We build driverless carts for a rental firm that hires them out to warehouses, and they come back hammered. I need one wheel module that drives, steers, brakes and is sprung. We'd build 300 a year. The wheel is 200 mm, to match the ramps and casters. The cart gives 48 V, and its drives are sized for 1.5 kW traction and 400 W steering. The module must carry 800 kg, though about 370 kg rests on it normally. At that load it has to keep its grip in 5 mm dips. I want 1 m/s or better, a steady 1,000 N of pull, steering of 100 degrees each way, and a quarter turn within a second.

It hangs from eight M8 screws on a 185 mm circle round a 140 mm opening, and our wiring comes down through that opening. Keep it under 310 mm from floor to mounting face, inside a 310 mm radius when it turns, and under 50 kg. When power fails it must hold the cart against 1,200 N at the floor, and someone must be able to free it by hand with less than 100 N. The floors are indoors but dusty. The renter's own mechanics change tyres, and I don't want them opening anything with grease in it. A dead motor or sensor should come off with its own lead.

We're a precision machine shop with two fitters for this job and about €15,000 for tooling, so no big moulds or dies. Aim for €3,500 a module, parts and labour.

---

## What the cart does to the wheel

- **Weight:** 800 kg is 7,850 N, and the normal 370 kg is 3,630 N.
- **Pull:** 1,000 N at a 100 mm radius is 100 N m.
- **Turning on the spot:** the tread touches over about 50 mm of width. At a friction of 0.7 that takes 0.7 × 7,850 × 0.05/4 = 69 N m, and more as the contact patch lengthens.
- **Cornering:** at 1.14 m/s on a 1 m radius, 800 kg pushes sideways with 1,040 N.

## Fitting a motor, gears and springs under 310 mm

| Choice | Taken | Alternative | Why it loses |
|---|---|---|---|
| Traction motor | level, on the wheel's axis | upright over the wheel | 200 mm wheel + 175 mm motor = 375 mm high |
| Reducer | inside the wheel | between wheel and motor | the motor ends 272 mm out; 37 mm more of gearing puts its corner at about 310 mm, before any housing walls |
| Springs | struts at the tips of trailing arms | over the axle | even at the height limit, 100 mm is free above the arms; the spring is 111 mm fitted |
| Steering bearing | ball race cut into the ring gear and an inner ring | bought slewing bearing plus a gear | one more precision ring and joint to pay for; the cost aim decides |
| Arms | milled from plate | cast | the hub and shaft seats must be milled all the same, so a pattern saves too little for its share of the tooling budget |

The mounting face comes out at 279 mm with the struts fully out. The motor's corner sweeps about 275 mm.

## 27:1 inside the wheel

One planetary stage with an 82-tooth ring and a 14-tooth sun gives only 1 + 82/14 = 6.9. Two stages therefore share that internal ring. The first has a turning carrier. The second has a 26-tooth sun and planets on pins fixed in the brake-side hub. The ratio is (1 + 82/14)(1 + 82/26) − 1 = 27.48. One broached ring serves both stages, which also helps the cost.

The motor's 4.77 N m becomes 4.77 × 27.48 × 0.94 = 123 N m. At 3,000 rpm the wheel turns at 109 rpm, or 1.14 m/s. Each tooth contact on the second sun carries 560 N rated and 1.41 kN at the drive's peak. With a form factor of 0.35 that is about 225 MPa in bending, which suits case-hardened 16MnCr5.

## Steering through a walking pinion

A 60 mm servo, a 35:1 gearhead and a 27-tooth pinion on the fixed 108-tooth ring give 140:1.

| Axis | Needed | Given |
|---|---|---|
| Steering | over 69 N m | 1.27 × 140 × 0.9 = 160 N m, peak held to 270 |
| Traction | 100 N m | 123 N m |
| Holding | 120 N m | 8 × 27.48 = 220 N m |

The pinion is overhung by 22 mm. Its tooth force is 160/0.108/cos 20° = 1.6 kN, or 2.7 kN at the peak. A light gearhead output won't take that, so we buy the reinforced one, rated 3 kN at that point. The peak puts 67.5 N m on its shaft, against 70 allowed.

Thirty-two 10 mm balls run on a 150 mm circle. An absolute encoder has its own pinion on the ring. Limit switches and two stop pins work in a groove under it.

## Springing that keeps the grip

Two arms pivot 126 mm from the axle and carry the struts 140 mm beyond it. A 24 mm stroke gives 11.8 mm at the wheel. Each coil gives 680 N fitted and 1,035 N at full stroke, which carries about 280 to 390 kg over the first 9 mm. Urethane buffers join for the last 3 mm, and 800 kg rides about half way into them.

At 370 kg the wheel can drop 7.1 mm. The pivot is 116 mm above the floor, so driving strut end first takes up to 0.93 N off the wheel for each newton of pull. In a 5 mm dip about 3,020 N remains before pull. At a friction of 0.7 the wheel then holds 1,280 N.

The strut screws are overhung by 24.2 mm. At 800 kg, 1.93 kN bends the 12 mm pilot to 277 MPa, so they are 42CrMo4 and the pilot keeps the bending off the thread. The coils reach 1.2 × 8 × 1,035 × 37/(π × 5³) = 936 MPa at full stroke, so we order them in high-grade wire, peened and pre-set. Fatigue in both, with the notch at the screws' shoulder, is still to be worked out.

## A brake that closes by itself

Six springs press an armature on a lined disc on the fast shaft, where 8 N m is enough. A 24 V coil releases it. By hand, a stirrup levers the armature back: 6 × 83 N × 10/73 is about 70 N at the bow.

## Materials and making

| Pieces | Material | Process | What it asks of the shape |
|---|---|---|---|
| Ring gear, inner ring, steering pinion | 42CrMo4 | turned; teeth hobbed; hardened, ground | room for hob and wheel |
| Steering plate | S355 | laser cut, milled | seats machined in one set-up |
| Arms, bracket, strut bar, adapter | 6061-T6 | milled | pockets open to one side |
| Hubs, wheel core, cover | C45 | turned, drilled | seats reached from the ends |
| Planets, suns, pins | 16MnCr5 | turned, gears hobbed, case hardened, ground | open tooth ends |
| Magnet body | ductile iron | sand cast, milled | 1.5 degrees of draft |
| Stirrup | 42CrMo4 | investment cast | holes drilled afterwards |
| Tread | polyurethane rubber | cast on the S355 rim | sloping sides |
| Strut springs | spring steel | coiled | ground ends |

The special tools are the tread mould, the magnet pattern, the stirrup's wax die and the broach for the gear ring. Motors, gearhead, encoder, switches, coupling, bearings, seals, brake coil, disc and the 24 V converter are bought.

## Leads that don't twist

All nine leads end in sockets on a plate that turns with the frame, just under the vehicle's opening. The cart's own loom plugs in from above and takes the twist. Below the plate, loose loops follow the springing. Every socket differs in size, coding or poles, so leads can't be swapped.

## Building it and changing a tyre

The slewing ring is filled with balls through a plugged hole and screwed to the plate. Dowels place the bracket and strut bar, so the fitters needn't align them. The wheel is closed round its gears, hung between the arms and sprung; then come motor, brake, steering drive and leads.

The rim slides over the closed reducer on eight M5 screws. Its flange bore is 135 mm and the motor hub's flange is 134 mm, so the tyre draws off over the hub. The motor, the far strut and the far arm must come off first, and the near strut must be undone.

## Check against the brief

| Target | Verdict |
|---|---|
| 200 mm wheel; 48 V; 1.5 kW and 400 W | met; brake, angle encoder and switches need 24 V, about 1.15 A or 28 W, and the cart gives 48 V, so a 60 W converter comes in the box with each module, to be wired in beside the cart's drives |
| 800 kg | rides half way into the buffers; buffers, steering race and tread, at 157 N per mm of width, to be tested |
| Grip in 5 mm dips at 370 kg | 7.1 mm of drop at nominal spring force; a stiff pair can take over 1 mm of it, which coils 3 mm longer, with 3 × 11.8/24 = 1.5 mm less drop, could not spare; to be tested |
| 1 m/s | met, 1.14 |
| 1,000 N pull | met by the drive, 1,230 N; the motor's heating on long runs to be tested; in a dip, strut end first, the tyre needs a friction of 0.48, to be tested |
| 100 degrees; quarter turn in 1 s | met: 120 degrees; 0.7 s at full speed leaves 0.3 s to start and stop, which takes about 30 of the 91 N m spare even with all 42 kg at 275 mm and the servo's rotor counted in |
| M8 circle and opening | met: eight threads on 185 mm; the connector plate spans 135 of the 140 mm |
| 310 mm height and radius | met: 279 and about 275 |
| 50 kg | about 42 kg estimated; to be weighed |
| Hold 1,200 N without power | missed where dust takes the tyre's grip: the brake gives 2,200 N, but the tyre needs a friction of 0.63 in a dip, to be tested, and dust may give less and let the cart slide down a ramp; the cart's other wheels need a second brake that also closes without power and frees by hand with under 100 N, and which wheels, how much force and what lever have still to be worked out |
| Hand release under 100 N | about 70 N; to be tested |
| Dust | lip seals and a brake band; the steering teeth and strut rods are open, and may need a guard and wipers; to be tested |
| Tyre change without opening anything greased | missed: the gears stay shut, but the strut screws draw out of greased bushes and taking off the far arm bares the greased pivot, so both need dry-running bushes; one side is stripped; a circlip outside the fast shaft's motor-side bearing then ties the hubs together within 0.5 mm, because with only a light press fit and a set screw to hold them the wheel could drop or lose its grease; the circlip puts the motor 1.5 mm further out; to be tested |
| Units off with their leads | met, but the screws of the angle encoder's housing lie under its pinion, so the module must first come off the cart |
| 300 a year, two fitters | build time to be tested |
| €3,500; €15,000 tooling | not shown: parts, labour and the special tools must be costed before release; the integral race and shared gear ring serve the first, milled arms the second |

Still open: peak pull strut end first spins the wheel at normal load, so the cart's drives must cap the current that way, at a value to be worked out. At 800 kg only about 1.3 mm of upward travel is left; the buyer must tell us what bumps the cart crosses at that load, and higher ones need a longer stroke. The struts have no oil damping; if the cart bounces in trials, they must get it.

The model below has neither the converter nor the second brake. The brake must be worked out with the cart's builders and tested before release.

design.py (build123d, millimetres) builds the pieces and their assembly, and ends with product, the parts list, where each made piece names the folder of its shop programs. Its other words: bodies: what moves as one, the first standing still; joins: how the copies of a body hold; joints: a tree, each at 0 in the pose drawn; holds_by: the pair that keeps a setting, or hand, or load; stops: copies that meet at the end of a range; loops: pins that close a linkage; couples: gears, screws, belts and cables; followers: pushed along until they touch; springs: their two ends; cables: drawn only; order: each copy with the way it comes from, and how far; show: about six seconds of the product at work; stands: false if it is held, hung or bolted down; mounted: what a wall, door or bench holds; planet: wheels on a carrier; bends: pressed aside as the other moves; part_of: the larger machine; carries: the load of its use; yearly: how many are made in a year; spec: the ratings, loads, sizes and flows of such a product; drives: what moves each axis; tools: tool points with their payload; unit: two parts of one bought reducer or screw. Part 1 of 4:

FILE: design.py
"""Sprung horizontal drive-and-steer wheel for automated guided vehicles: 200 mm wheel, 1.5 kW traction, 400 W steering."""
import math

from build123d import *


# ---------------------------------------------------------------- fits and fasteners
LEAD = 0.5  # lead-in chamfer
SEAL_RAMP = 1 / math.tan(math.radians(20))  # length of a seal's lead-in, by its rise
SLIP = 0.04  # off a pilot's diameter
WIDE_SLIP = 0.09  # the same, over 100 mm
RUN = 0.05  # off a journal's diameter
PRESS = 0.04  # on a pressed diameter
PIN_PRESS = 0.03  # on a ground pin in a reamed hole
DOWEL_PRESS = 0.02  # off the hole for a hardened pin
SEAT = 0.02  # off a shaft under a hub or a needle bearing
TIGHT = 0.01  # on the seat of a small ball bearing
CUP = 0.03  # off the bore that holds a drawn-cup needle bearing, or a ball bearing whose outer ring turns
PITCH = {3: 0.5, 4: 0.7, 5: 0.8, 6: 1, 8: 1.25, 10: 1.5}
CLEAR = {4: 4.5, 5: 5.5, 6: 6.6, 8: 9, 10: 11}
COUNTERBORE = {4: (8, 4.5), 5: (9, 5.5), 8: (14, 8.5), 10: (17, 10.5)}
FINE = 1  # pitch of the proximity switches and of the struts' studs
DOWEL_D, DOWEL_L, DOWEL_DEPTH = 6, 12, 8
DOWEL_SLOT_L, DOWEL_SLOT_W = 8, DOWEL_D + SEAT  # of two dowels, one sets the place and the other, in a slot, only the angle
LOCK_WASHERS = {5: (5.3, 9, 0.6), 8: (8.4, 13, 0.8), 10: (10.5, 16, 1)}  # ribbed on both faces, under the screws that are too short to stretch
KEY, KEY_IN_HUB = 5, 2.3  # DIN 6885 key for shafts of 12 to 17
WASHER_D, WASHER_T = 22, 2.5

# ---------------------------------------------------------------- steering plate
PLATE_Z, PLATE_T = 239, 12
PLATE_TOP = PLATE_Z + PLATE_T
PLATE_LEFT, PLATE_RIGHT, PLATE_W, PLATE_R = -129, 123, 270, 35
CABLE_BORE, CABLE_EDGE = 100, 3  # rounded where the cables leave it
RING_PILOT_D, RING_PILOT_H = 108, 3
SADDLE_Y, SADDLE_SPAN, SADDLE_WINDOW, SADDLE_W, SADDLE_T = 65, 38, (24, 12), 8, 2  # one on each side of the bore holds the leads up off the tread

# ---------------------------------------------------------------- slewing ring
STEER_MODULE, RING_TEETH, PINION_TEETH, STEER_BACKLASH = 2, 108, 27, 0.1
RING_Z, RING_FACE, RING_H, RING_RIM_D = 254, 20, 25, 208
MOUNT_PCD, MOUNT_DEPTH, RING_BOLTS = 185, 12, 8  # eight M8 for the vehicle, round an opening of 140
RACE_Z, RACE_D, RACE_GAP = 263, 150, 0.5
BALL_D, BALLS, GROOVE_R, BALL_PLAY = 10, 32, 5.3, 0.02  # four-point contact
INNER_H, INNER_PCD = 22, 120
RACE_SEAL_W, RACE_SEAL_DEPTH, RACE_SEAL_GAP = 2, 3, 1  # each ring holds a lip seal that rides on the other's face, and lifts to let old grease out
PLUG_ANGLE, PLUG_D, PLUG_L, PLUG_PIN_D, PLUG_PIN_R, PLUG_PIN_L = 90, 12, 24.4, 3, 58, 20  # square to the rolling direction, where drive and brake add no load
NIPPLE_R, NIPPLE_THREAD_L, GREASE_WAY_D = 60, 7.5, 3  # opposite the plug
TRACK_R, TRACK_W, TRACK_DEPTH, TRACK_HALF = 90, 12, 6, 135  # groove for the limit switches and the stop pins
STOP_PIN_D, STOP_PIN_L, STOP_PIN_DEPTH, KNOCK_OUT_D, STOP_SPREAD = 10, 18, 10.5, 5.5, 6  # one for each end, shut in between its seat and the track's floor
STEER_RANGE, FRONT = 120, -90
SWITCH_D, SWITCH_L, SWITCH_THREAD_L, SWITCH_CAP_D = 8, 26, 24.5, 11
LIMIT_SPREAD, HOME_R, SWITCH_GAP = 15, 100, 1
BRIDGE_D, BRIDGE_T, BRIDGE_EAR_W, BRIDGE_PCD, BRIDGE_ANGLES = 106, 3, 13, 122, (45, 135)  # connector plate, on the inner ring
SINK_D, SMALL_THREAD_L = 9, 7  # for an ISO 10642 M4 screw
# Mounting thread, poles and kind of each socket; no plug fits another's. The first stands on the axis, the others round it
SOCKETS = {"traction power": (25, 4, "50 A power"), "steering encoder": (12, 12, "M12 A-coded"), "angle encoder": (12, 5, "M12 A-coded"), "traction encoder": (12, 17, "M12 A-coded"),
           "brake": (12, 4, "M12 T-coded"), "left limit": (8, 3, "M8 A-coded"), "home": (8, 4, "M8 A-coded"), "right limit": (8, 5, "M8 B-coded"), "steering power": (16, 4, "M12 L-coded 16 A")}
SOCKET_PCD, SOCKET_START = 74, 22.5
SOCKET_NUTS = {25: (1.5, 30, 3.5), 16: (1.5, 19, 3), 12: (1, 15, 3), 8: (0.5, 11, 2.5)}  # pitch, flats and height of each thread's lock nut
SOCKET_UP, SOCKET_NECK, SOCKET_COLLAR, SOCKET_DOWN, SOCKET_FLAT, SOCKET_HOLE_PLAY = 15, 8, 3, 10, 1, 0.4

# ---------------------------------------------------------------- steering drive and angle encoder
PINION_ANGLE = -49
PINION_DISTANCE = STEER_MODULE * (RING_TEETH + PINION_TEETH) / 2
PINION_Z, PINION_FACE, PINION_HUB_D, PINION_HUB_Z = 252.5, 17, 34, 244
GEARHEAD_RATIO, FRAME = 35, 60
GEARHEAD_PILOT, GEARHEAD_PCD, GEARHEAD_SHAFT = 40, 52, 16  # output face of a 60 mm planetary gearhead
GEARHEAD_FLANGE_H, GEARHEAD_RING_H, GEARHEAD_BACK_H, GEARHEAD_ADAPTER_H = 13, 20, 14, 20
SERVO_PILOT, SERVO_PCD, SERVO_SHAFT = 50, 70, 14  # face of a 60 mm servo
SERVO_FLANGE, SERVO_L, SERVO_CAP = 5, 70, 15
SERVO_NOTCH, SERVO_FLUTE_AT, SERVO_FLUTE_D = 10, 15.5, 2
OUTLET_W, OUTLET_H, OUTLET_OUT, OUTLET_X = 29, 17, 11, 3
OUTLET_BOOTS = [(-5, 10, 6), (5, 8, 6)]  # place, diameter and height of the sleeves on its two leads
ENCODER_D, ENCODER_L, ENCODER_PILOT, ENCODER_PCD, ENCODER_SHAFT = 50, 46, 30, 40, 8  # face of a 50 mm encoder
HOUSING_D, HOUSING_H, HOUSING_PILOT, HOUSING_PILOT_H = 52, 22, 30, 7
HOUSING_THREAD_L, KEY_WAY_D = 10, 6
SENSOR_BEARING = (15, 24, 5)  # 6802: tight on the pinion's shank, which turns, and a push fit in the housing
SENSOR_PINION_Z, SENSOR_PINION_FACE, SHANK_END, SET_SCREW_Z = 257, 10, 5, 11

# ---------------------------------------------------------------- swing arms and pivot
WHEEL_D, WHEEL_W, TREAD_W, TREAD_EDGE, TREAD_LAND, CORE_D = 200, 65, 56, 4, 1, 160
ARM_TILT, ARM_IN, ARM_T, ARM_R, ARM_EDGE = 7.5, 44, 25, 70, 1
ARM_OUT = ARM_IN + ARM_T
TIP_AT, TIP_R, PIVOT_AT, PIVOT_R = 140, 21, 126, 20
POCKETS = [(-106, 41), (-75, 61), (75, 61)]  # place and length
POCKET_W, POCKET_DEPTH, POCKET_BEVEL = 21, 7, 5
HUB_PCD, HUB_BOLTS, ARM_SCREW_SINK = 120, 6, 8 + LOCK_WASHERS[8][2]
SHAFT_D, SHAFT_SEAT = 25, 10  # the two cross shafts keep the hubs in line
BRACKET_W, BRACKET_LEFT, BRACKET_RIGHT, BRACKET_NOSE = 66, 60, 121, 14
BRACKET_THROAT, BRACKET_THROAT_R = (88, 212), 35
FOOT_W, FOOT_T, FOOT_ROOT_R = 114, 12, 2  # the bracket's flange, screwed to the plate from below
BRACKET_SCREW_X, BRACKET_SCREW_Y, BRACKET_DOWEL_Y, BRACKET_WASHER = (73, 108), 46, 21, (10.5, 20, 2)
BUSH_D, BUSH_L, BUSH_FLANGE_D, END_PLAY = 30, 20, 36, 0.2
BAR_W, BAR_H, BAR_EDGE = 30, 35, 2
BAR_SCREW_Y, BAR_DOWEL_Y = 18, 60

# ---------------------------------------------------------------- struts
STRUT_L, STRUT_TOP_Z, STROKE = 139, 218.5, 24
EYE_D, EYE_W, EYE_END, EYE_SEAT, EYE_R = 42, 32, 15, 14, 9
SPRING_D, SPRING_WIRE, SPRING_COILS, SPRING_FREE = 42, 5, 8.5, 157  # 14.8 N/mm: 680 N fitted, 1035 N at the end of the stroke
SPRING_L = STRUT_L - 2 * EYE_SEAT
SPIGOT_D, SPIGOT_H = 31, 5
SLEEVE_D, SLEEVE_END, ROD_D, COLLAR_D = 27, 66, 14, 28
SLEEVE_BORE, SLEEVE_DEPTH = 20.5, 52
BUFFER, BUFFER_SEAT, BUFFER_GRIP = (6.5, 16, 20), 2, 0.25  # urethane spring on the sleeve's floor: 280 N/mm over the last 6 of the stroke
BUFFER_AT = SLEEVE_END - SLEEVE_DEPTH - BUFFER_SEAT
GLAND_THREAD, GLAND_PITCH, GLAND_L, GLAND_FLANGE = 22, 1.5, 10, 4
ROD_HEAD_D, ROD_HEAD_H, ROD_SOCKET, STUD_L = 20.3, 6, 6, 12.5
GLAND_BUSH, EYE_BUSH = (14, 16, 12), (16, 18, 15)
TOMMY_D, TOMMY_DEPTH = 4, 6  # for a bar that holds the collar
COLLAR_TOP = STRUT_L - SLEEVE_END - GLAND_FLANGE - STROKE
COLLAR_H = COLLAR_TOP - EYE_SEAT - SPIGOT_H
ROD_HEAD_AT = STRUT_L - SLEEVE_END + GLAND_L
SPACER_D, SPACER_BORE, SPACER_L = 22, 12.1, 8  # spreads each screw's clamping force on the aluminium
CAP_D, PIN_SHOULDER = 22, EYE_W + 2 * END_PLAY
PIN_HEAD_D, PIN_HEAD_H, PIN_SOCKET, PIN_STEP_D, PIN_STEP_H = 20, 5, 8, 19.2, 1.5  # the cap's bead snaps into the step
PIN_PILOT_D, PIN_PILOT_L, PIN_THREAD_L, PIN_ROOT_R = 12, 22.5, 18, 0.6  # the pilot takes the bending off the thread
STRUT_Y = ARM_OUT + SPACER_L + PIN_SHOULDER / 2

# ---------------------------------------------------------------- wheel gearing, measured from the wheel's middle toward the brake
MODULE, SHIFT, BACKLASH, PLANETS = 1.5, 0.3, 0.08, 3
SUN_1, PLANET_1, SUN_2, PLANET_2, ANNULUS = 14, 34, 26, 28, 82
ORBIT_1, ORBIT_2 = MODULE * (SUN_1 + PLANET_1) / 2, MODULE * (SUN_2 + PLANET_2) / 2
WHEEL_RATIO = (1 + ANNULUS / SUN_1) * (1 + ANNULUS / SUN_2) - 1  # 27.48
GEAR_ROOM, ANNULUS_D, ANNULUS_PCD, ANNULUS_BOLTS = 18.5, 152, 140, 8
ANNULUS_DOWEL_D, ANNULUS_DOWEL_L, ANNULUS_DOWEL_ANGLE = 5, 50, 101  # through the ring, into core and cover
SEALING_WASHER = (5.7, 9, 1)  # keeps the grease from creeping out along the wheel's screws
PLANET_W, THRUST_T, PLANET_PLAY, SUN_PLAY = 12, 1, 0.1, 0.25
PLANET_NEEDLES, SUN_NEEDLES = (12, 18, 12), (17, 23, 12)  # HK1212 and HK1712
PLANET_PIN_D, PLANET_PIN_HEAD_D, PLANET_PIN_HEAD_H, FIXED_PIN_L = 10, 22, 2, 14
PLANET_JOURNAL = THRUST_T + PLANET_W + 2 * PLANET_PLAY
CARRIER_AT, CARRIER_T, CARRIER_D, SUN_HEX, SUN_BORE = -4.5, 7, 102, 28, 19
SUN_2_L = GEAR_ROOM - THRUST_T - SUN_PLAY - CARRIER_AT
SUN_1_AT, SUN_1_W = CARRIER_AT - THRUST_T - SUN_PLAY, PLANET_W
WHEEL_BEARING, WHEEL_BEARING_AT, LIP_D = (100, 125, 13), 20.5, 119  # 61820
SHIM = (100.3, 104, 1)  # behind the far wheel bearing; its thickness is picked at assembly to leave 0.05 to 0.15 of end play
BOSS_D, BOSS_STEP, BOSS_END = 142, 41, 44
WHEEL_SEAL = (105, 125, 10)  # the reducer runs in semi-fluid grease
CORD, CORD_GROOVE_W, CORD_SQUEEZED = 2, 2.65, 1.5  # the O-ring round the output ring, between the skirts of core and cover
SKIRT_END = 0.1  # each skirt stops short of the middle, so that the wheel screws clamp the output ring
COVER_FACE, SEAL_BOSS_D = 33.5, 130
RIM_D, RIM_FLANGE_T, RIM_FLANGE_BORE, RIM_PCD, RIM_NOTCH_W, RIM_THREAD_L = 166, 4, 135, 144, 10, 7.2  # the tyre draws off over the motor hub, and the reducer stays shut
RIM_GROOVES, RIM_GROOVE_W, RIM_GROOVE_DEPTH = (-20, 0, 20), 6, 0.8  # key the tread sideways
HUB_FLANGE_D, HUB_FLANGE_AT, HUB_FLANGE_T, HUB_SPIGOT_D, HUB_END = 134, 45, 10, 102, 70
INPUT_BEARING, FIXED_BEARING_AT, LOOSE_BEARING_AT, INPUT_SEAL = (15, 32, 9), 30, 31, (17, 28, 7)  # 6002
BORE_CLIP, SHAFT_CLIP = (33.7, 1.2), (14.3, 1)  # groove and thickness of DIN 472 32 and DIN 471 15
BRAKE_HUB_HOLLOW, BRAKE_HUB_FLOOR, DRIFT_D = 74, 43, 4  # a drift reaches each planet pin from outside
MOTOR_HUB_FACE, MOTOR_HUB_HOLLOW, MOTOR_HUB_FLOOR = 21, (56, 92), 34
HUB_NOTCH_D = 12  # the wheel screws pass the motor hub's flange, so the hub is pressed into the cover's bearing beforehand
PORT_R, PORT_THREAD_L = 46, 9  # a breather above the motor, and a filling and level plug below it
INPUT_D, INPUT_END_D = 17, 14

# ---------------------------------------------------------------- traction motor and its coupling
MOTOR_FRAME, MOTOR_CORNER, MOTOR_PILOT, MOTOR_PCD, MOTOR_SHAFT, MOTOR_SHAFT_L = 80, 4, 70, 90, 19, 35  # face of an 80 mm servo
MOTOR_KEY, MOTOR_KEY_IN_HUB, MOTOR_KEY_L = 6, 2.8, 16
MOTOR_FLANGE, MOTOR_L, MOTOR_COVER = 8, 175, 32
POWER_GLAND, ENCODER_GLAND, GLAND_H = (8, -118), (-18, -158), 22
ADAPTER_L, ADAPTER_BORE, ADAPTER_PILOT_H, ADAPTER_RECESS = 26.5, 62, 3, 4
MOTOR_AT = HUB_END + ADAPTER_L
COUPLING_AT, COUPLING_D, COUPLING_HUB_L, COUPLING_GAP, COUPLING_KEY_L = 42.5, 40, 17, 16, 14  # jaw coupling of size 19, short
SPIDER_T, SPIDER_BORE, SPIDER_RING_D, JAW_ANGLE, COUPLING_SCREW_L = 12, 20, 25, 30, 8

# ---------------------------------------------------------------- brake
BRAKE_D, BRAKE_PCD, FLANGE_T, FLANGE_BORE = 102, 90, 18, 44
DISC_D, DISC_T, ARMATURE_D, ARMATURE_T, ARMATURE_BORE, AIR_GAP = 80, 7, 100, 7, 30, 0.3
DISC_AT = HUB_END + FLANGE_T
ARMATURE_AT = DISC_AT + DISC_T
MAGNET_AT = ARMATURE_AT + ARMATURE_T + AIR_GAP
DRIVER_HEX, DRIVER_L, DRIVER_AT = 24, 14, 83
MAGNET_H, MAGNET_LEDGE, MAGNET_CROWN, MAGNET_EDGE, MAGNET_DRAFT = 36, 20, 4, 2.5, 1.5
MAGNET_FLATS, MAGNET_FACE_D, MAGNET_BORE, SCALLOP_D = 80, 60, 28, 20
RIB_PITCH, RIB_GAP, RIB_H, RIB_GAPS = 7.2, 3, 1.5, 11
FACE_PCD, FACE_DEPTH = 46, 8
COIL_IN, COIL_OUT, COIL_DEPTH, OUTLET_D, OUTLET_Z = 42, 74, 16, 6, 9
BRAKE_SPRING_D, BRAKE_SPRING_WIRE, BRAKE_SPRING_COILS, BRAKE_SPRING_FREE = 8, 1.3, 7, 20  # 79 N each
SPRING_POCKET_D, SPRING_POCKET_DEPTH, SPRING_POCKET_R, SPRING_SPREAD = 8.5, 14, 44, 15
PILLAR_D, PILLAR_BORE, PILLAR_L, SCREW_SLEEVE_D, SLEEVE_L = 8, 5.2, MAGNET_AT - DISC_AT, 8.5, 7
BAND_D, BAND_LAP, DUST_CAP_D, DUST_CAP_H = 106, 4, 34, 1.5
STUD_X, STUD_D, RELEASE_PIN_D, RELEASE_PIN_L = 46, 5, 2.5, 10
WIRE_D, BOW_R, BOW_BEND_R, BOW_BOSS_D, BOW_BOSS_H = 5, 63, 8, 9, 8
EAR_W, EAR_T, EAR_HEEL, EAR_TOP, EAR_TAPER, WINDOW_W, WINDOW_H = 11, 6, 10, 11, 6, 5.5, 9
RELEASE_PLAY = 1  # under the stirrup's heels, so that the brake still closes on a worn lining
TOE_D, TOE_AT = 4, (45, 13)  # the pads that the stirrup rests on
RETURN_SPRING_D, RETURN_SPRING_WIRE, RETURN_SPRING_COILS, RETURN_SPRING_FREE = 4.5, 0.6, 8, 14.5  # 12 N under each heel, 3 N at the bow
RETURN_POCKET_D, RETURN_POCKET_DEPTH, RETURN_POCKET_AT = 5, 9, (45, -7.3)
STIRRUP_AT = MAGNET_AT + MAGNET_LEDGE + RELEASE_PLAY + EAR_T / 2
TIE_W, TIE_T, LEG_TIE_AT, BOW_TIE_ANGLE = 3, 1, 29, 58


# ---------------------------------------------------------------- places that follow from the sizes
def polar(radius, angle):
    return radius * math.cos(math.radians(angle)), radius * math.sin(math.radians(angle))


def bolt_circle(pcd, count, start=0):
    return [polar(pcd / 2, start + 360 * k / count) for k in range(count)]


def about(centre, points):
    return [(centre[0] + x, centre[1] + y) for x, y in points]


def meshing(phase, teeth, way, mate_teeth):
    """The angle of a gear that lies in direction way from another, whose first tooth stands at phase."""
    return way + 180 + 180 / mate_teeth - (phase - way) * teeth / mate_teeth


def planet_phase(way, teeth):
    return way * (1 - ANNULUS / teeth)


PIVOT = (polar(PIVOT_AT, ARM_TILT)[0], WHEEL_D / 2 + polar(PIVOT_AT, ARM_TILT)[1])
STRUT_FOOT = (-polar(TIP_AT, ARM_TILT)[0], WHEEL_D / 2 - polar(TIP_AT, ARM_TILT)[1])
STRUT_LEAN = math.degrees(math.acos((STRUT_TOP_Z - STRUT_FOOT[1]) / STRUT_L))
BAR_X = STRUT_FOOT[0] + polar(STRUT_L, STRUT_LEAN)[1]
PINION_AT, ENCODER_AT = polar(PINION_DISTANCE, PINION_ANGLE), polar(PINION_DISTANCE, -PINION_ANGLE)
MOUNT_HOLES, INNER_HOLES = bolt_circle(MOUNT_PCD, RING_BOLTS, 22.5), bolt_circle(INNER_PCD, RING_BOLTS, 22.5)
BRIDGE_HOLES = bolt_circle(BRIDGE_PCD, 4, BRIDGE_ANGLES[0])
SOCKET_PLACES = dict(zip(SOCKETS, [(0, 0), *bolt_circle(SOCKET_PCD, len(SOCKETS) - 1, SOCKET_START)]))
SOCKET_HOLES = {thread: [SOCKET_PLACES[name] for name in SOCKETS if SOCKETS[name][0] == thread] for thread in SOCKET_NUTS}
PLUG_PIN_AT, NIPPLE_AT = polar(PLUG_PIN_R, PLUG_ANGLE), polar(-NIPPLE_R, PLUG_ANGLE)
SADDLE_HOLES = [(x * SADDLE_SPAN / 2, y * SADDLE_Y) for y in (-1, 1) for x in (-1, 1)]
HOME_AT = polar(HOME_R, FRONT)
LIMITS_AT, STOP_PINS_AT = ([polar(TRACK_R, FRONT + side * spread) for side in (-1, 1)] for spread in (LIMIT_SPREAD, STOP_SPREAD))
GEARHEAD_HOLES, SERVO_HOLES = bolt_circle(GEARHEAD_PCD, 4), bolt_circle(SERVO_PCD, 4, 45)
ENCODER_HOLES, HOUSING_HOLES = bolt_circle(ENCODER_PCD, 3, 30), bolt_circle(ENCODER_PCD, 3, 90)
BRACKET_HOLES = [(x, side * BRACKET_SCREW_Y) for x in BRACKET_SCREW_X for side in (-1, 1)]
BRACKET_DOWELS = [(sum(BRACKET_SCREW_X) / 2, side * BRACKET_DOWEL_Y) for side in (-1, 1)]
BAR_HOLES, BAR_DOWELS = [(0, k * BAR_SCREW_Y) for k in (-1, 0, 1)], [(0, k * BAR_DOWEL_Y) for k in (-1, 1)]
HUB_HOLES, HUB_DOWEL = bolt_circle(HUB_PCD, HUB_BOLTS, 30), (-HUB_PCD / 2, 0)
ANNULUS_HOLES, ANNULUS_DOWELS = bolt_circle(ANNULUS_PCD, ANNULUS_BOLTS, 22.5), bolt_circle(ANNULUS_PCD, 2, ANNULUS_DOWEL_ANGLE)
COVER_DOWELS, RIM_HOLES = bolt_circle(ANNULUS_PCD, 2, -ANNULUS_DOWEL_ANGLE), bolt_circle(RIM_PCD, ANNULUS_BOLTS)
PORTS = bolt_circle(2 * PORT_R, 2, 90)
MOTOR_HOLES, FLANGE_HOLES, BRAKE_HOLES = bolt_circle(MOTOR_PCD, 4, 45), bolt_circle(BRAKE_PCD, 3, 30), bolt_circle(BRAKE_PCD, 3, 90)
FACE_HOLES, STUD_HOLES = bolt_circle(FACE_PCD, 3, 90), bolt_circle(2 * STUD_X, 2)
SPRING_POCKETS = [p for side in (-1, 1) for p in bolt_circle(2 * SPRING_POCKET_R, 3, 30 + side * SPRING_SPREAD)]
TOES, RETURN_POCKETS = ([(side * x, y) for side in (-1, 1)] for x, y in (TOE_AT, RETURN_POCKET_AT))
CARRIER_HOLES, HUB_PIN_HOLES = bolt_circle(2 * ORBIT_1, PLANETS), bolt_circle(2 * ORBIT_2, PLANETS)
PLANET_WAYS = [360 * k / PLANETS for k in range(PLANETS)]
CARRIER_TURN = meshing(0, PLANET_2, 180, SUN_2) % (360 / SUN_2)
INPUT_TURN = meshing(planet_phase(CARRIER_TURN, PLANET_1), PLANET_1, CARRIER_TURN + 180, SUN_1) % (360 / SUN_1)
PINION_TURN = meshing(0, RING_TEETH, PINION_ANGLE, PINION_TEETH)
SENSOR_TURN = meshing(0, RING_TEETH, -PINION_ANGLE, PINION_TEETH) % (360 / PINION_TEETH)


def swing(strut_length):
    """The angle at the pivot between the strut's two eyes."""
    arm, stay = TIP_AT + PIVOT_AT, math.dist(PIVOT, (BAR_X, STRUT_TOP_Z))
    return math.degrees(math.acos((arm ** 2 + stay ** 2 - strut_length ** 2) / (2 * arm * stay)))


def tilt(reach, drop):
    """How far the stirrup turns until a lower corner of its ears, so far from the pins, has dropped so much."""
    corner = math.hypot(reach, EAR_T / 2)
    return math.degrees(math.asin((EAR_T / 2 + drop) / corner) - math.asin(EAR_T / 2 / corner))


BUMP = swing(STRUT_L) - swing(STRUT_L - STROKE)
RELEASE_RANGE = [0, tilt(EAR_HEEL, RELEASE_PLAY + AIR_GAP)]
UP, DOWN = (Align.CENTER, Align.CENTER, Align.MIN), (Align.CENTER, Align.CENTER, Align.MAX)


# ---------------------------------------------------------------- sketches and cutters that several pieces share
def section(*corners):
    """Half section of a round piece. A corner is (diameter, z), with a chamfer as third size, or a fillet if that is negative."""
    with BuildSketch() as half:
        with BuildLine():
            Polyline(*[(c[0] / 2, c[1]) for c in corners], close=True)
        make_face()
        for d, z, edge in (c for c in corners if len(c) == 3):
            corner = half.vertices().sort_by_distance((d / 2, z, 0))[0]
            chamfer(corner, edge) if edge > 0 else fillet(corner, -edge)
    return half.sketch.moved(Plane.XZ.location)


def lobe(radius, tip_radius, distance):
    """Two circles and the tangents between them; the second lies along +X."""
    lean = math.degrees(math.acos((radius - tip_radius) / distance))
    (x0, y0), (x1, y1) = polar(radius, lean), polar(tip_radius, lean)
    with BuildSketch() as outline:
        with BuildLine():
            ThreePointArc((x0, y0), (-radius, 0), (x0, -y0))
            Line((x0, -y0), (distance + x1, -y1))
            ThreePointArc((distance + x1, -y1), (distance + tip_radius, 0), (distance + x1, y1))
            Line((distance + x1, y1), (x0, y0))
        make_face()
    return outline.sketch


def flank(module, teeth, shift, backlash, root, tip, steps=2):
    """Radius and half angle of a 20 degree involute tooth, from its root to its tip."""
    pressure = math.radians(20)
    base = module * teeth / 2 * math.cos(pressure)
    half = (math.pi / 2 + 2 * shift * math.tan(pressure) - backlash / module) / teeth + math.tan(pressure) - pressure
    start = max(root, base)
    radii = [start + (tip - start) * (k / steps) ** 1.3 for k in range(steps + 1)]
    curve = [(r, math.degrees(half - math.tan(a) + a)) for r in radii for a in [math.acos(min(base / r, 1))]]
    return ([(root, curve[0][1])] if root < base - 0.01 else []) + curve


def tip_diameter(module, teeth, shift=0):
    return module * (teeth + 2 + 2 * shift)


def toothed(module, teeth, shift=0, backlash=BACKLASH, addendum=1, dedendum=1.25):
    """Outline of a spur gear with a tooth on +X."""
    root, tip = module * (teeth / 2 + shift - dedendum), module * (teeth / 2 + shift + addendum)
    side, edges = flank(module, teeth, shift, backlash, root, tip), []
    for k in range(teeth):
        at = 360 * k / teeth
        rising, falling = ([Vector(polar(r, at + way * a)) for r, a in side] for way in (-1, 1))
        for points in (rising, falling):
            edges.append(Edge.make_three_point_arc(*points[-3:]))
            if len(points) > 3:
                edges.append(Edge.make_line(*points[:2]))
        edges.append(Edge.make_three_point_arc(rising[-1], polar(tip, at), falling[-1]))
        edges.append(Edge.make_three_point_arc(falling[0], polar(root, at + 180 / teeth), polar(root, at + 360 / teeth - side[0][1])))
    return Face(Wire(edges))


def drilled(d, depth):
    """A blind hole down from z = 0, with the drill's point."""
    return Solid.revolve(section((0, 0), (d, 0), (d, -depth), (0, -depth - 0.18 * d)).face(), 360, Axis.Z)


def tap_drill_depth(size, depth):
    return depth + 3 * PITCH[size]


def tapped(size, depth):
    """A blind tapped hole down from z = 0."""
    core, deep = size - PITCH[size], tap_drill_depth(size, depth)
    return Solid.revolve(section((0, 0), (size, 0), (size, -depth), (core, -depth), (core, -deep), (0, -deep - 0.18 * core)).face(), 360, Axis.Z)


def dowel_slot():
    """A blind slot along Y, down from z = 0."""
    with BuildPart() as slot:
        with BuildSketch():
            SlotOverall(DOWEL_SLOT_L, DOWEL_SLOT_W, rotation=90)
        extrude(amount=-DOWEL_DEPTH)
    return slot.part


def on(z, points, flip=False):
    """Places on a level face, looking up, or down if flipped."""
    return [Location((x, y, z), (180 * flip, 0, 0)) for x, y in points]


RACE_OFFSET = (GROOVE_R - BALL_D / 2 - BALL_PLAY) * math.sqrt(0.5)


def raceway(side):
    """Gothic arch in a section, outward (1) or inward (-1) of the ball circle at z = 0: the ball touches it at 45 degrees."""
    with BuildSketch() as arch:
        with Locations((RACE_D / 2 - side * RACE_OFFSET, RACE_OFFSET)):
            Circle(GROOVE_R)
        with Locations((RACE_D / 2 - side * RACE_OFFSET, -RACE_OFFSET)):
            Circle(GROOVE_R, mode=Mode.INTERSECT)
    return arch.sketch.moved(Plane.XZ.location)


def motor_frame(size, corner, notch=0):
    """A servo's square section: corners cut off, or notched for its screws."""
    with BuildSketch() as frame:
        Rectangle(size, size)
        if notch:
            with GridLocations(size, size, 2, 2):
                RectangleRounded(2 * notch, 2 * notch, 5, mode=Mode.SUBTRACT)
            chamfer([v for v in frame.vertices() if max(abs(v.X), abs(v.Y)) > size / 2 - 0.1], corner)
        else:
            chamfer(frame.vertices(), corner)
    return frame.sketch


def key_place(width, shaft, in_hub, z):
    """The floor of a keyseat in the +X side of a shaft."""
    return Plane((shaft / 2 + in_hub - width - 0.3, 0, z), x_dir=(0, 0, 1), z_dir=(1, 0, 0)).location


def keyseat(width, length, shaft, in_hub, z):
    with BuildSketch() as slot:
        SlotOverall(length, width)
    return slot.sketch.moved(key_place(width, shaft, in_hub, z))


# ---------------------------------------------------------------- slewing ring and steering frame
UPPER_SEAL_AT = PLATE_TOP + INNER_H + RACE_SEAL_GAP - RING_Z
LOWER_SEAL_D, UPPER_SEAL_D = RACE_D - RACE_GAP - 2 * RACE_SEAL_DEPTH, RACE_D + RACE_GAP + 2 * RACE_SEAL_DEPTH


def make_ring_gear():
    bore, tip = RACE_D + RACE_GAP, tip_diameter(STEER_MODULE, RING_TEETH)
    with BuildPart() as ring:
        extrude(toothed(STEER_MODULE, RING_TEETH, 0, STEER_BACKLASH), RING_FACE, dir=(0, 0, 1))
        revolve(section((0, RING_FACE), (RING_RIM_D, RING_FACE), (RING_RIM_D, RING_H, LEAD), (0, RING_H)), Axis.Z)
        revolve(section((0, 0), (bore + 2 * LEAD, 0), (bore, LEAD), (bore, RING_H - LEAD), (bore + 2 * LEAD, RING_H), (0, RING_H)), Axis.Z, mode=Mode.SUBTRACT)
        revolve(raceway(1).moved(Pos(0, 0, RACE_Z - RING_Z)), Axis.Z, mode=Mode.SUBTRACT)
        with BuildSketch():
            SlotArc(Edge.make_circle(TRACK_R, start_angle=FRONT - TRACK_HALF, end_angle=FRONT + TRACK_HALF), TRACK_W)
        extrude(amount=TRACK_DEPTH, dir=(0, 0, 1), mode=Mode.SUBTRACT)
        with Locations((0, 0, UPPER_SEAL_AT)):
            Cylinder(UPPER_SEAL_D / 2, RACE_SEAL_W, align=UP, mode=Mode.SUBTRACT)
        with Locations(*on(RING_H, MOUNT_HOLES)):
            add(tapped(8, MOUNT_DEPTH), mode=Mode.SUBTRACT)
        with Locations(*on(0, [HOME_AT], True)):
            add(tapped(4, SMALL_THREAD_L), mode=Mode.SUBTRACT)
    return ring.part


GREASE_HOLE_DEPTH = PLATE_TOP + INNER_H - RACE_Z + GREASE_WAY_D / 2


def make_inner_ring():
    outside, race = RACE_D - RACE_GAP, RACE_Z - PLATE_TOP
    pilot, foot = RING_PILOT_D - WIDE_SLIP, LEAD - RING_PILOT_H
    with BuildPart() as ring:
        revolve(section((CABLE_BORE, foot, LEAD), (pilot, foot, LEAD), (pilot, 0), (LOWER_SEAL_D, 0, 0.3), (LOWER_SEAL_D, RACE_SEAL_W), (outside, RACE_SEAL_W, LEAD),
                        (outside, INNER_H, LEAD), (CABLE_BORE, INNER_H, 1)), Axis.Z)
        revolve(raceway(-1).moved(Pos(0, 0, race)), Axis.Z, mode=Mode.SUBTRACT)
        with Locations(*on(INNER_H, INNER_HOLES)):
            CounterBoreHole(CLEAR[8] / 2, COUNTERBORE[8][0] / 2, COUNTERBORE[8][1])
        with Locations(*on(INNER_H, BRIDGE_HOLES)):
            add(tapped(4, SMALL_THREAD_L), mode=Mode.SUBTRACT)
        with Locations(Rot(0, 0, PLUG_ANGLE) * Location((0, 0, race), (0, 90, 0))):
            Cylinder(PLUG_D / 2, RACE_D, align=UP, mode=Mode.SUBTRACT)
        with Locations(*on(INNER_H, [PLUG_PIN_AT])):
            Hole(PLUG_PIN_D / 2)
        with Locations(*on(INNER_H, [NIPPLE_AT])):
            add(tapped(6, NIPPLE_THREAD_L), mode=Mode.SUBTRACT)
            add(drilled(6 - PITCH[6], GREASE_HOLE_DEPTH), mode=Mode.SUBTRACT)
        with Locations(Rot(0, 0, PLUG_ANGLE + 180) * Location((NIPPLE_R, 0, race), (0, 90, 0))):
            Cylinder(GREASE_WAY_D / 2, RACE_D, align=UP, mode=Mode.SUBTRACT)
    return ring.part


def plug_section():
    return section((0, 0), (PLUG_D - SLIP, 0, LEAD), (PLUG_D - SLIP, PLUG_L, 0.3), (0, PLUG_L))


PLUG_RELIEF = 0.25  # its track lies so much under the ring's, and never stands proud
PLUG_AXIS = -CABLE_BORE / 2 - PLUG_RELIEF


def make_filling_plug():
    """Its end carries the raceway on across the filling hole."""
    with BuildPart() as plug:
        revolve(plug_section(), Axis.Z)
        revolve(raceway(-1).moved(Location((0, 0, PLUG_AXIS), (0, -90, 0)) * Rot(0, 0, -15)), Axis((0, 0, PLUG_AXIS), (-1, 0, 0)), 30, mode=Mode.SUBTRACT)
        with Locations(Location((0, 0, PLUG_PIN_R - CABLE_BORE / 2), (0, 90, 0))):
            Hole(PLUG_PIN_D / 2)
    return plug.part


def socket_neck(thread, play=0):
    """A socket's thread, with the flat that keeps it from turning."""
    with BuildSketch() as neck:
        Circle((thread + play) / 2)
        with Locations(((thread + play) / 2 - SOCKET_FLAT, 0)):
            Rectangle(thread, thread, align=(Align.MIN, Align.CENTER), mode=Mode.SUBTRACT)
    return neck.sketch


def bridge_outline():
    with BuildSketch() as outline:
        Circle(BRIDGE_D / 2)
        for angle in BRIDGE_ANGLES:
            SlotCenterToCenter(BRIDGE_PCD, BRIDGE_EAR_W, rotation=angle)
        fillet([v for v in outline.vertices() if math.hypot(v.X, v.Y) < BRIDGE_D / 2 + 1], 4)
    return outline.sketch


def make_connector_plate():
    with BuildPart() as plate:
        with BuildSketch():
            add(bridge_outline())
            for thread, points in SOCKET_HOLES.items():
                with Locations(*points):
                    add(socket_neck(thread, SOCKET_HOLE_PLAY), mode=Mode.SUBTRACT)
        extrude(amount=BRIDGE_T, dir=(0, 0, 1))
        with Locations(*on(BRIDGE_T, BRIDGE_HOLES)):
            CounterSinkHole(CLEAR[4] / 2, SINK_D / 2, counter_sink_angle=90)
    return plate.part


PLATE_SCREWS = {8: about((BAR_X, 0), BAR_HOLES), 5: about(PINION_AT, GEARHEAD_HOLES), 4: about(ENCODER_AT, HOUSING_HOLES)}
PLATE_THREADS = {10: BRACKET_HOLES, 8: INNER_HOLES, 4: SADDLE_HOLES}
PLATE_DOWELS = BRACKET_DOWELS + about((BAR_X, 0), BAR_DOWELS)


def plate_outline():
    with BuildSketch() as outline:
        with Locations(((PLATE_LEFT + PLATE_RIGHT) / 2, 0)):
            RectangleRounded(PLATE_RIGHT - PLATE_LEFT, PLATE_W, PLATE_R)
    return outline.sketch


def make_steering_plate():
    with BuildPart() as plate:
        extrude(plate_outline(), PLATE_T, dir=(0, 0, 1))
        with Locations((0, 0, PLATE_T)):
            CounterBoreHole(CABLE_BORE / 2, RING_PILOT_D / 2, RING_PILOT_H)
        fillet(plate.faces().sort_by(Axis.Z)[0].inner_wires()[0].edges(), CABLE_EDGE)
        for d, points in ((GEARHEAD_PILOT, [PINION_AT]), (HOUSING_PILOT, [ENCODER_AT]), *PLATE_THREADS.items(), (SWITCH_D, [HOME_AT, *LIMITS_AT]),
                          (DOWEL_D, PLATE_DOWELS)):
            with Locations(*on(PLATE_T, points)):
                Hole(d / 2)
        with Locations(*on(PLATE_T, STOP_PINS_AT)):
            CounterBoreHole(KNOCK_OUT_D / 2, (STOP_PIN_D - DOWEL_PRESS) / 2, STOP_PIN_DEPTH)
        for size, points in PLATE_SCREWS.items():
            with Locations(*on(PLATE_T, points)):
                CounterBoreHole(CLEAR[size] / 2, COUNTERBORE[size][0] / 2, COUNTERBORE[size][1])
    return plate.part


PINION_HUB_L = PINION_Z - PINION_HUB_Z
PINION_L = PINION_HUB_L + PINION_FACE


def make_steering_pinion():
    bore = GEARHEAD_SHAFT
    with BuildPart() as pinion:
        extrude(toothed(STEER_MODULE, PINION_TEETH, 0, STEER_BACKLASH).moved(Pos(0, 0, PINION_HUB_L)), PINION_FACE, dir=(0, 0, 1))
        revolve(section((0, 0), (PINION_HUB_D, 0, LEAD), (PINION_HUB_D, PINION_HUB_L), (0, PINION_HUB_L)), Axis.Z)
        revolve(section((0, 0), (bore + 2 * LEAD, 0), (bore, LEAD), (bore, PINION_L), (0, PINION_L)), Axis.Z, mode=Mode.SUBTRACT)
        Box(bore / 2 + KEY_IN_HUB, KEY, PINION_L, align=(Align.MIN, Align.CENTER, Align.MIN), mode=Mode.SUBTRACT)
    return pinion.part


def make_end_washer():
    with BuildPart() as washer:
        revolve(section((CLEAR[5], 0), (WASHER_D, 0), (WASHER_D, WASHER_T, LEAD), (CLEAR[5], WASHER_T)), Axis.Z)
    return washer.part


def make_encoder_housing():
    _, seat, width = SENSOR_BEARING
    top, pilot, way = HOUSING_H + HOUSING_PILOT_H, HOUSING_PILOT - SLIP, SENSOR_BEARING[1] - 3
    with BuildPart() as housing:
        revolve(section((ENCODER_PILOT, 0, LEAD), (HOUSING_D, 0, LEAD), (HOUSING_D, HOUSING_H, LEAD), (pilot, HOUSING_H), (pilot, top, LEAD), (seat, top, LEAD),
                        (seat, top - width), (way, top - width), (way, 4), (ENCODER_PILOT, 4)), Axis.Z)
        with Locations(*on(HOUSING_H, ENCODER_HOLES)):
            CounterBoreHole(CLEAR[4] / 2, COUNTERBORE[4][0] / 2, COUNTERBORE[4][1])
        with Locations(*on(HOUSING_H, HOUSING_HOLES)):
            add(tapped(4, HOUSING_THREAD_L), mode=Mode.SUBTRACT)
        with Locations(Rot(0, 0, SENSOR_TURN) * Location((0, 0, SET_SCREW_Z), (0, 90, 0))):  # way in for the set screw
            Cylinder(KEY_WAY_D / 2, HOUSING_D, align=UP, mode=Mode.SUBTRACT)
    return housing.part


ENCODER_Z = PLATE_Z - HOUSING_H
SHANK_BORE_DEPTH, SHANK_SHOULDER_D = 15, 17.5


def make_encoder_pinion():
    shank, shoulder, teeth_at = SENSOR_BEARING[0] + TIGHT, HOUSING_H + HOUSING_PILOT_H, SENSOR_PINION_Z - ENCODER_Z
    with BuildPart() as pinion:
        extrude(toothed(STEER_MODULE, PINION_TEETH, 0, STEER_BACKLASH).moved(Pos(0, 0, teeth_at)), SENSOR_PINION_FACE, dir=(0, 0, 1))
        revolve(section((0, SHANK_END), (shank, SHANK_END, LEAD), (shank, shoulder), (SHANK_SHOULDER_D, shoulder), (SHANK_SHOULDER_D, teeth_at), (0, teeth_at)), Axis.Z)
        with Locations(*on(SHANK_END, [(0, 0)], True)):
            add(drilled(ENCODER_SHAFT, SHANK_BORE_DEPTH), mode=Mode.SUBTRACT)
        with Locations(Location((0, 0, SET_SCREW_Z), (0, 90, 0))):
            Cylinder(2, shank, align=UP, mode=Mode.SUBTRACT)
    return pinion.part


def tangent(point, radius, side):
    """Where a line from the point touches a circle about the origin."""
    return polar(radius, math.degrees(math.atan2(point[1], point[0]) + side * math.acos(radius / math.hypot(*point))))


BRACKET_H = PLATE_Z - PIVOT[1]
SCREW_DEPTH = 19  # M8 in aluminium


def bracket_outline():
    left, right = BRACKET_LEFT - PIVOT[0], BRACKET_RIGHT - PIVOT[0]
    throat, back = (BRACKET_THROAT[0] - PIVOT[0], BRACKET_THROAT[1] - PIVOT[1]), (right, BRACKET_H - BRACKET_NOSE)
    inner, outer = tangent(throat, PIVOT_R, 1), tangent(back, PIVOT_R, -1)
    with BuildSketch() as outline:
        with BuildLine():
            Polyline(outer, back, (right, BRACKET_H), (left, BRACKET_H), (left, BRACKET_H - BRACKET_NOSE), throat, inner)
            ThreePointArc(inner, (0, -PIVOT_R), outer)
        make_face()
        fillet(outline.vertices().sort_by_distance((*throat, 0))[0], BRACKET_THROAT_R)
        fillet(outline.vertices().sort_by_distance((*back, 0))[0], BRACKET_THROAT_R)
    return outline.sketch


def make_pivot_bracket():
    under = BRACKET_H - FOOT_T
    with BuildPart() as bracket:
        extrude(bracket_outline(), BRACKET_W / 2, both=True)
        with Locations((BRACKET_LEFT - PIVOT[0], under, 0)):
            Box(BRACKET_RIGHT - BRACKET_LEFT, FOOT_T, FOOT_W, align=(Align.MIN, Align.MIN, Align.CENTER))
        with BuildSketch(Plane.YZ.offset(BRACKET_LEFT - PIVOT[0])):  # the radius at the flange's root
            with Locations((under, 0)):
                Rectangle(FOOT_ROOT_R, BRACKET_W + 2 * FOOT_ROOT_R, align=(Align.MAX, Align.CENTER))
            with Locations(*[(under - FOOT_ROOT_R, side * (BRACKET_W / 2 + FOOT_ROOT_R)) for side in (-1, 1)]):
                Circle(FOOT_ROOT_R, mode=Mode.SUBTRACT)
        extrude(amount=BRACKET_RIGHT - BRACKET_LEFT, dir=(1, 0, 0))
        extrude(bracket_outline(), FOOT_W, both=True, mode=Mode.INTERSECT)
        with Locations(*on(BRACKET_W / 2, [(0, 0)]), *on(-BRACKET_W / 2, [(0, 0)], True)):
            CounterSinkHole(BUSH_D / 2, BUSH_D / 2 + LEAD, BRACKET_W, 90)
        for cutter, points in ((drilled(CLEAR[10], FOOT_T), BRACKET_HOLES), (drilled(DOWEL_D, DOWEL_DEPTH), BRACKET_DOWELS[:1]), (dowel_slot(), BRACKET_DOWELS[1:])):
            with Locations(*[Location((x - PIVOT[0], BRACKET_H, y), (-90, 0, 0)) for x, y in points]):
                add(cutter, mode=Mode.SUBTRACT)
    return bracket.part


BUSH_FLANGE_H = ARM_IN - BRACKET_W / 2 - END_PLAY
BUSH_BORE = SHAFT_D + PRESS  # closes to size as the bush is pressed in; the room between the two bushes is packed with grease


def make_pivot_bush():
    d = BUSH_D + PRESS
    with BuildPart() as bush:
        revolve(section((BUSH_BORE, -BUSH_L, LEAD), (d, -BUSH_L, LEAD), (d, 0), (BUSH_FLANGE_D, 0), (BUSH_FLANGE_D, BUSH_FLANGE_H, LEAD), (BUSH_BORE, BUSH_FLANGE_H, LEAD)), Axis.Z)
    return bush.part


BAR_L, BAR_PILOT_DEPTH = 2 * ARM_OUT, PIN_PILOT_L - SPACER_L + 1.5
BAR_THREAD_END = PIN_PILOT_L - SPACER_L + PIN_THREAD_L + 3


def make_strut_bar():
    with BuildPart() as bar:
        Box(BAR_W, BAR_L, BAR_H, align=DOWN)
        chamfer(bar.edges().filter_by(Axis.Y).group_by(Axis.Z)[0], BAR_EDGE)
        with Locations(*on(0, BAR_HOLES)):
            add(tapped(8, SCREW_DEPTH), mode=Mode.SUBTRACT)
        with Locations(*on(0, BAR_DOWELS[:1])):
            add(drilled(DOWEL_D, DOWEL_DEPTH), mode=Mode.SUBTRACT)
        with Locations(*on(0, BAR_DOWELS[1:])):
            add(dowel_slot(), mode=Mode.SUBTRACT)
        with Locations(*[Location((0, side * BAR_L / 2, STRUT_TOP_Z - PLATE_Z), (-90 * side, 0, 0)) for side in (-1, 1)]):
            add(tapped(10, BAR_THREAD_END), mode=Mode.SUBTRACT)
            add(drilled(PIN_PILOT_D, BAR_PILOT_DEPTH), mode=Mode.SUBTRACT)
    return bar.part


# ---------------------------------------------------------------- swing arms
ARM_RECESS, ARM_RECESS_D = HUB_FLANGE_AT + HUB_FLANGE_T - ARM_IN, HUB_FLANGE_D + 0.6


def arm_outline():
    with BuildSketch() as outline:
        add(lobe(ARM_R, PIVOT_R, PIVOT_AT))
        add(lobe(ARM_R, TIP_R, TIP_AT), rotation=180)
    return outline.sketch

def make_swing_arm():
    with BuildPart() as arm:
        extrude(arm_outline(), ARM_T, dir=(0, 0, 1))
        chamfer(arm.edges().filter_by(Plane.XY), ARM_EDGE)
        for x, length in POCKETS:
            with BuildSketch(Plane.XY.offset(ARM_T)):
                with Locations((x, 0)):
                    SlotOverall(length - 2 * POCKET_BEVEL, POCKET_W - 2 * POCKET_BEVEL, rotation=90)
            extrude(amount=-POCKET_DEPTH, mode=Mode.SUBTRACT)
        chamfer([e for w in arm.faces().sort_by(Axis.Z)[-1].inner_wires() for e in w.edges()], POCKET_BEVEL)
        revolve(section((0, 0), (ARM_RECESS_D, 0), (ARM_RECESS_D, ARM_RECESS), (HUB_SPIGOT_D + 2 * LEAD, ARM_RECESS), (HUB_SPIGOT_D, ARM_RECESS + LEAD), (HUB_SPIGOT_D, ARM_T), (0, ARM_T)),
                Axis.Z, mode=Mode.SUBTRACT)
        for x, d in ((-TIP_AT, PIN_PILOT_D), (PIVOT_AT, CLEAR[10])):
            with Locations(*on(0, [(x, 0)], True)):
                CounterBoreHole(d / 2, SHAFT_D / 2, SHAFT_SEAT)
                CounterSinkHole(d / 2, SHAFT_D / 2 + LEAD, counter_sink_angle=90)
        with Locations(*on(ARM_T, HUB_HOLES)):
            CounterBoreHole(CLEAR[8] / 2, COUNTERBORE[8][0] / 2, ARM_SCREW_SINK)
        with Locations((PIVOT_AT, 0, ARM_T)):
            CounterBoreHole(CLEAR[10] / 2, COUNTERBORE[10][0] / 2, COUNTERBORE[10][1])
        with Locations(*on(ARM_RECESS, [HUB_DOWEL], True)):
            add(drilled(DOWEL_D, DOWEL_DEPTH), mode=Mode.SUBTRACT)
    return arm.part


SHAFT_HALF = ARM_IN + SHAFT_SEAT
SHAFT_THREAD_L = 23


def make_cross_shaft():
    d = SHAFT_D - RUN
    with BuildPart() as shaft:
        revolve(section((0, -SHAFT_HALF), (d, -SHAFT_HALF, LEAD), (d, SHAFT_HALF, LEAD), (0, SHAFT_HALF)), Axis.Z)
        with Locations(*on(SHAFT_HALF, [(0, 0)]), *on(-SHAFT_HALF, [(0, 0)], True)):
            add(tapped(10, SHAFT_THREAD_L), mode=Mode.SUBTRACT)
    return shaft.part


# ---------------------------------------------------------------- struts
RELIEF_W, RELIEF = 3, 2.3  # thread relief for a pitch of 1.5: width, and what it takes off the diameter
FINE_RELIEF_W, FINE_RELIEF = 2, 1.6  # the same for a pitch of 1
VENT_D, VENT_Z, SLEEVE_THREAD_L = 2, 24, 13
PIN_HOLE_D, PIN_HOLE_DEPTH, PIN_HOLE_PCD = 2.5, 2.5, 22  # for a pin spanner


def eye(*beyond):
    """Section of a strut's end, about its pin: rounded end, spring seat and spigot, then the corners given."""
    return section((0, -EYE_END), (EYE_D, -EYE_END, -EYE_R), (EYE_D, EYE_SEAT), (SPIGOT_D, EYE_SEAT), (SPIGOT_D, EYE_SEAT + SPIGOT_H, 1), *beyond)


def eye_cuts():
    """What the mill takes off a strut's end: two flats and the bore for the bushes."""
    with BuildPart() as cuts:
        with Locations(*[(0, side * EYE_W, 0) for side in (-1, 1)]):
            Box(EYE_D, EYE_W, EYE_D)
        Cylinder(EYE_BUSH[1] / 2, EYE_D, rotation=(90, 0, 0))
    return cuts.part


def make_strut_body():
    step, floor, thread_end, seat = EYE_SEAT + SPIGOT_H, SLEEVE_END - SLEEVE_DEPTH, SLEEVE_END - SLEEVE_THREAD_L, BUFFER[1] - BUFFER_GRIP
    with BuildPart() as body:
        revolve(eye((SLEEVE_D, step), (SLEEVE_D, SLEEVE_END, 0.3), (GLAND_THREAD, SLEEVE_END), (GLAND_THREAD, thread_end), (SLEEVE_BORE, thread_end),
                    (SLEEVE_BORE, floor), (seat, floor), (seat, BUFFER_AT), (0, BUFFER_AT)), Axis.Z)
        add(eye_cuts(), mode=Mode.SUBTRACT)
        with Locations(Location((0, 0, VENT_Z), (0, -90, 0))):
            Cylinder(VENT_D / 2, SLEEVE_D, align=UP, mode=Mode.SUBTRACT)
    return body.part


def make_strut_foot():
    step, neck = EYE_SEAT + SPIGOT_H, 10 - FINE_RELIEF
    with BuildPart() as foot:
        revolve(eye((neck, step), (neck, step + FINE_RELIEF_W), (10, step + FINE_RELIEF_W), (10, step + STUD_L, 0.7), (0, step + STUD_L)), Axis.Z)
        add(eye_cuts(), mode=Mode.SUBTRACT)
        Cylinder(2, EYE_END, align=DOWN, mode=Mode.SUBTRACT)  # M4 grease hole
    return foot.part


def make_strut_gland():
    bore, neck = GLAND_BUSH[1], GLAND_THREAD - RELIEF
    with BuildPart() as gland:
        revolve(section((bore, -GLAND_FLANGE), (SLEEVE_D, -GLAND_FLANGE, LEAD), (SLEEVE_D, 0), (neck, 0), (neck, RELIEF_W), (GLAND_THREAD, RELIEF_W),
                        (GLAND_THREAD, GLAND_L, 1), (bore, GLAND_L, 0.3)), Axis.Z)
        with Locations(*on(-GLAND_FLANGE, bolt_circle(PIN_HOLE_PCD, 2), True)):
            add(drilled(PIN_HOLE_D, PIN_HOLE_DEPTH), mode=Mode.SUBTRACT)
    return gland.part


ROD_L = ROD_HEAD_AT - COLLAR_TOP
SOCKET_DEPTH, SOCKET_PLAY, SOCKET_DRILLED = 4.5, 0.04, 6.5


def hexagon_socket(key):
    """Drilled and broached, down from z = 0."""
    with BuildPart() as socket:
        add(drilled(key, SOCKET_DRILLED))
        with BuildSketch():
            RegularPolygon((key + SOCKET_PLAY) / 2, 6, major_radius=False)
        extrude(amount=-SOCKET_DEPTH)
    return socket.part


def make_strut_rod():
    d, neck, top = ROD_D - RUN, 10 - FINE_RELIEF, ROD_L + ROD_HEAD_H
    with BuildPart() as rod:
        revolve(section((0, -STUD_L), (10, -STUD_L, 0.7), (10, -FINE_RELIEF_W), (neck, -FINE_RELIEF_W), (neck, 0), (d, 0, 0.3), (d, ROD_L), (ROD_HEAD_D, ROD_L),
                        (ROD_HEAD_D, top, LEAD), (0, top)), Axis.Z)
        add(hexagon_socket(ROD_SOCKET).moved(Pos(0, 0, top)), mode=Mode.SUBTRACT)
    return rod.part


def make_stop_collar():
    with BuildPart() as collar:
        revolve(section((10, 0), (COLLAR_D, 0, LEAD), (COLLAR_D, COLLAR_H, LEAD), (10, COLLAR_H)), Axis.Z)
        with Locations(Location((0, COLLAR_D / 2, COLLAR_H / 2), (-90, 0, 0))):
            add(drilled(TOMMY_D, TOMMY_DEPTH), mode=Mode.SUBTRACT)
    return collar.part


def coil_spring(outside, wire, length):
    with BuildPart() as spring:
        with BuildSketch():
            Circle(outside / 2)
            Circle(outside / 2 - wire, mode=Mode.SUBTRACT)
        extrude(amount=length)
    return spring.part


def make_strut_spring():
    return coil_spring(SPRING_D, SPRING_WIRE, SPRING_L)


PIN_PILOT_END = -PIN_SHOULDER - PIN_PILOT_L
PIN_TIP = PIN_PILOT_END - PIN_THREAD_L


def make_strut_screw():
    journal, pilot, neck, relief = EYE_BUSH[0] - RUN, PIN_PILOT_D - SEAT, 10 - RELIEF, PIN_PILOT_END - RELIEF_W
    with BuildPart() as screw:
        revolve(section((0, PIN_TIP), (10, PIN_TIP, 1), (10, relief), (neck, relief), (neck, PIN_PILOT_END), (pilot, PIN_PILOT_END, LEAD), (pilot, -PIN_SHOULDER, -PIN_ROOT_R),
                        (journal, -PIN_SHOULDER, 0.2), (journal, 0), (PIN_STEP_D, 0), (PIN_STEP_D, PIN_STEP_H), (PIN_HEAD_D, PIN_STEP_H), (PIN_HEAD_D, PIN_HEAD_H, LEAD), (0, PIN_HEAD_H)), Axis.Z)
        add(hexagon_socket(PIN_SOCKET).moved(Pos(0, 0, PIN_HEAD_H)), mode=Mode.SUBTRACT)
    return screw.part


def plain_sleeve(bore, outside, length):
    with BuildPart() as sleeve:
        revolve(section((bore, 0), (outside, 0), (outside, length, 0.3), (bore, length)), Axis.Z)
    return sleeve.part


def make_strut_spacer():
    with BuildPart() as spacer:
        revolve(section((SPACER_BORE, 0), (SPACER_D, 0), (SPACER_D, SPACER_L, 0.3), (SPACER_BORE, SPACER_L, PIN_ROOT_R)), Axis.Z)
    return spacer.part


# ---------------------------------------------------------------- wheel and reducer
BEARING_END = WHEEL_BEARING_AT + WHEEL_BEARING[2]
FLANGE_END = HUB_FLANGE_AT + HUB_FLANGE_T
CORE_THREAD_L = 8.5


def rim_grooves():
    """Corners of the grooves in the rim's face, in rising order."""
    floor = RIM_D - 2 * RIM_GROOVE_DEPTH
    return [corner for z in RIM_GROOVES for low, high in [(z - RIM_GROOVE_W / 2, z + RIM_GROOVE_W / 2)] for corner in ((RIM_D, low), (floor, low), (floor, high), (RIM_D, high))]


def tread_face():
    half, foot = WHEEL_W / 2, RIM_D + 2 * TREAD_LAND
    return (RIM_D, half), (foot, half), (WHEEL_D, TREAD_W / 2, -TREAD_EDGE), (WHEEL_D, -TREAD_W / 2, -TREAD_EDGE), (foot, -half), (RIM_D, -half)


def make_tread():
    with BuildPart() as tread:
        revolve(section(*tread_face(), *rim_grooves()), Axis.Z)
    return tread.part


RIM_END = COVER_FACE + RIM_FLANGE_T


def make_wheel_rim():
    """It slides over cover and core and is screwed to the cover; its notches fit round the wheel screws' heads."""
    with BuildPart() as rim:
        revolve(section((CORE_D, -WHEEL_W / 2, LEAD), (RIM_D, -WHEEL_W / 2), *rim_grooves(), (RIM_D, RIM_END, LEAD), (RIM_FLANGE_BORE, RIM_END), (RIM_FLANGE_BORE, COVER_FACE),
                        (CORE_D, COVER_FACE)), Axis.Z)
        with Locations(*on(RIM_END, RIM_HOLES)):
            Hole(CLEAR[5] / 2)
        with BuildSketch(Plane.XY.offset(COVER_FACE)):
            with PolarLocations((ANNULUS_PCD - RIM_NOTCH_W) / 2, ANNULUS_BOLTS, 180 / ANNULUS_BOLTS):
                SlotCenterToCenter(RIM_NOTCH_W, RIM_NOTCH_W)
        extrude(amount=RIM_FLANGE_T, mode=Mode.SUBTRACT)
    return rim.part


def bearing_bore():
    """Corners of a wheel bearing's seat, from its mouth in to the lip that it stops on."""
    seat = WHEEL_BEARING[1] - CUP
    return (seat, BOSS_END, LEAD), (seat, WHEEL_BEARING_AT), (LIP_D, WHEEL_BEARING_AT), (LIP_D, GEAR_ROOM)


CORD_FLOOR = CORD_SQUEEZED - SKIRT_END
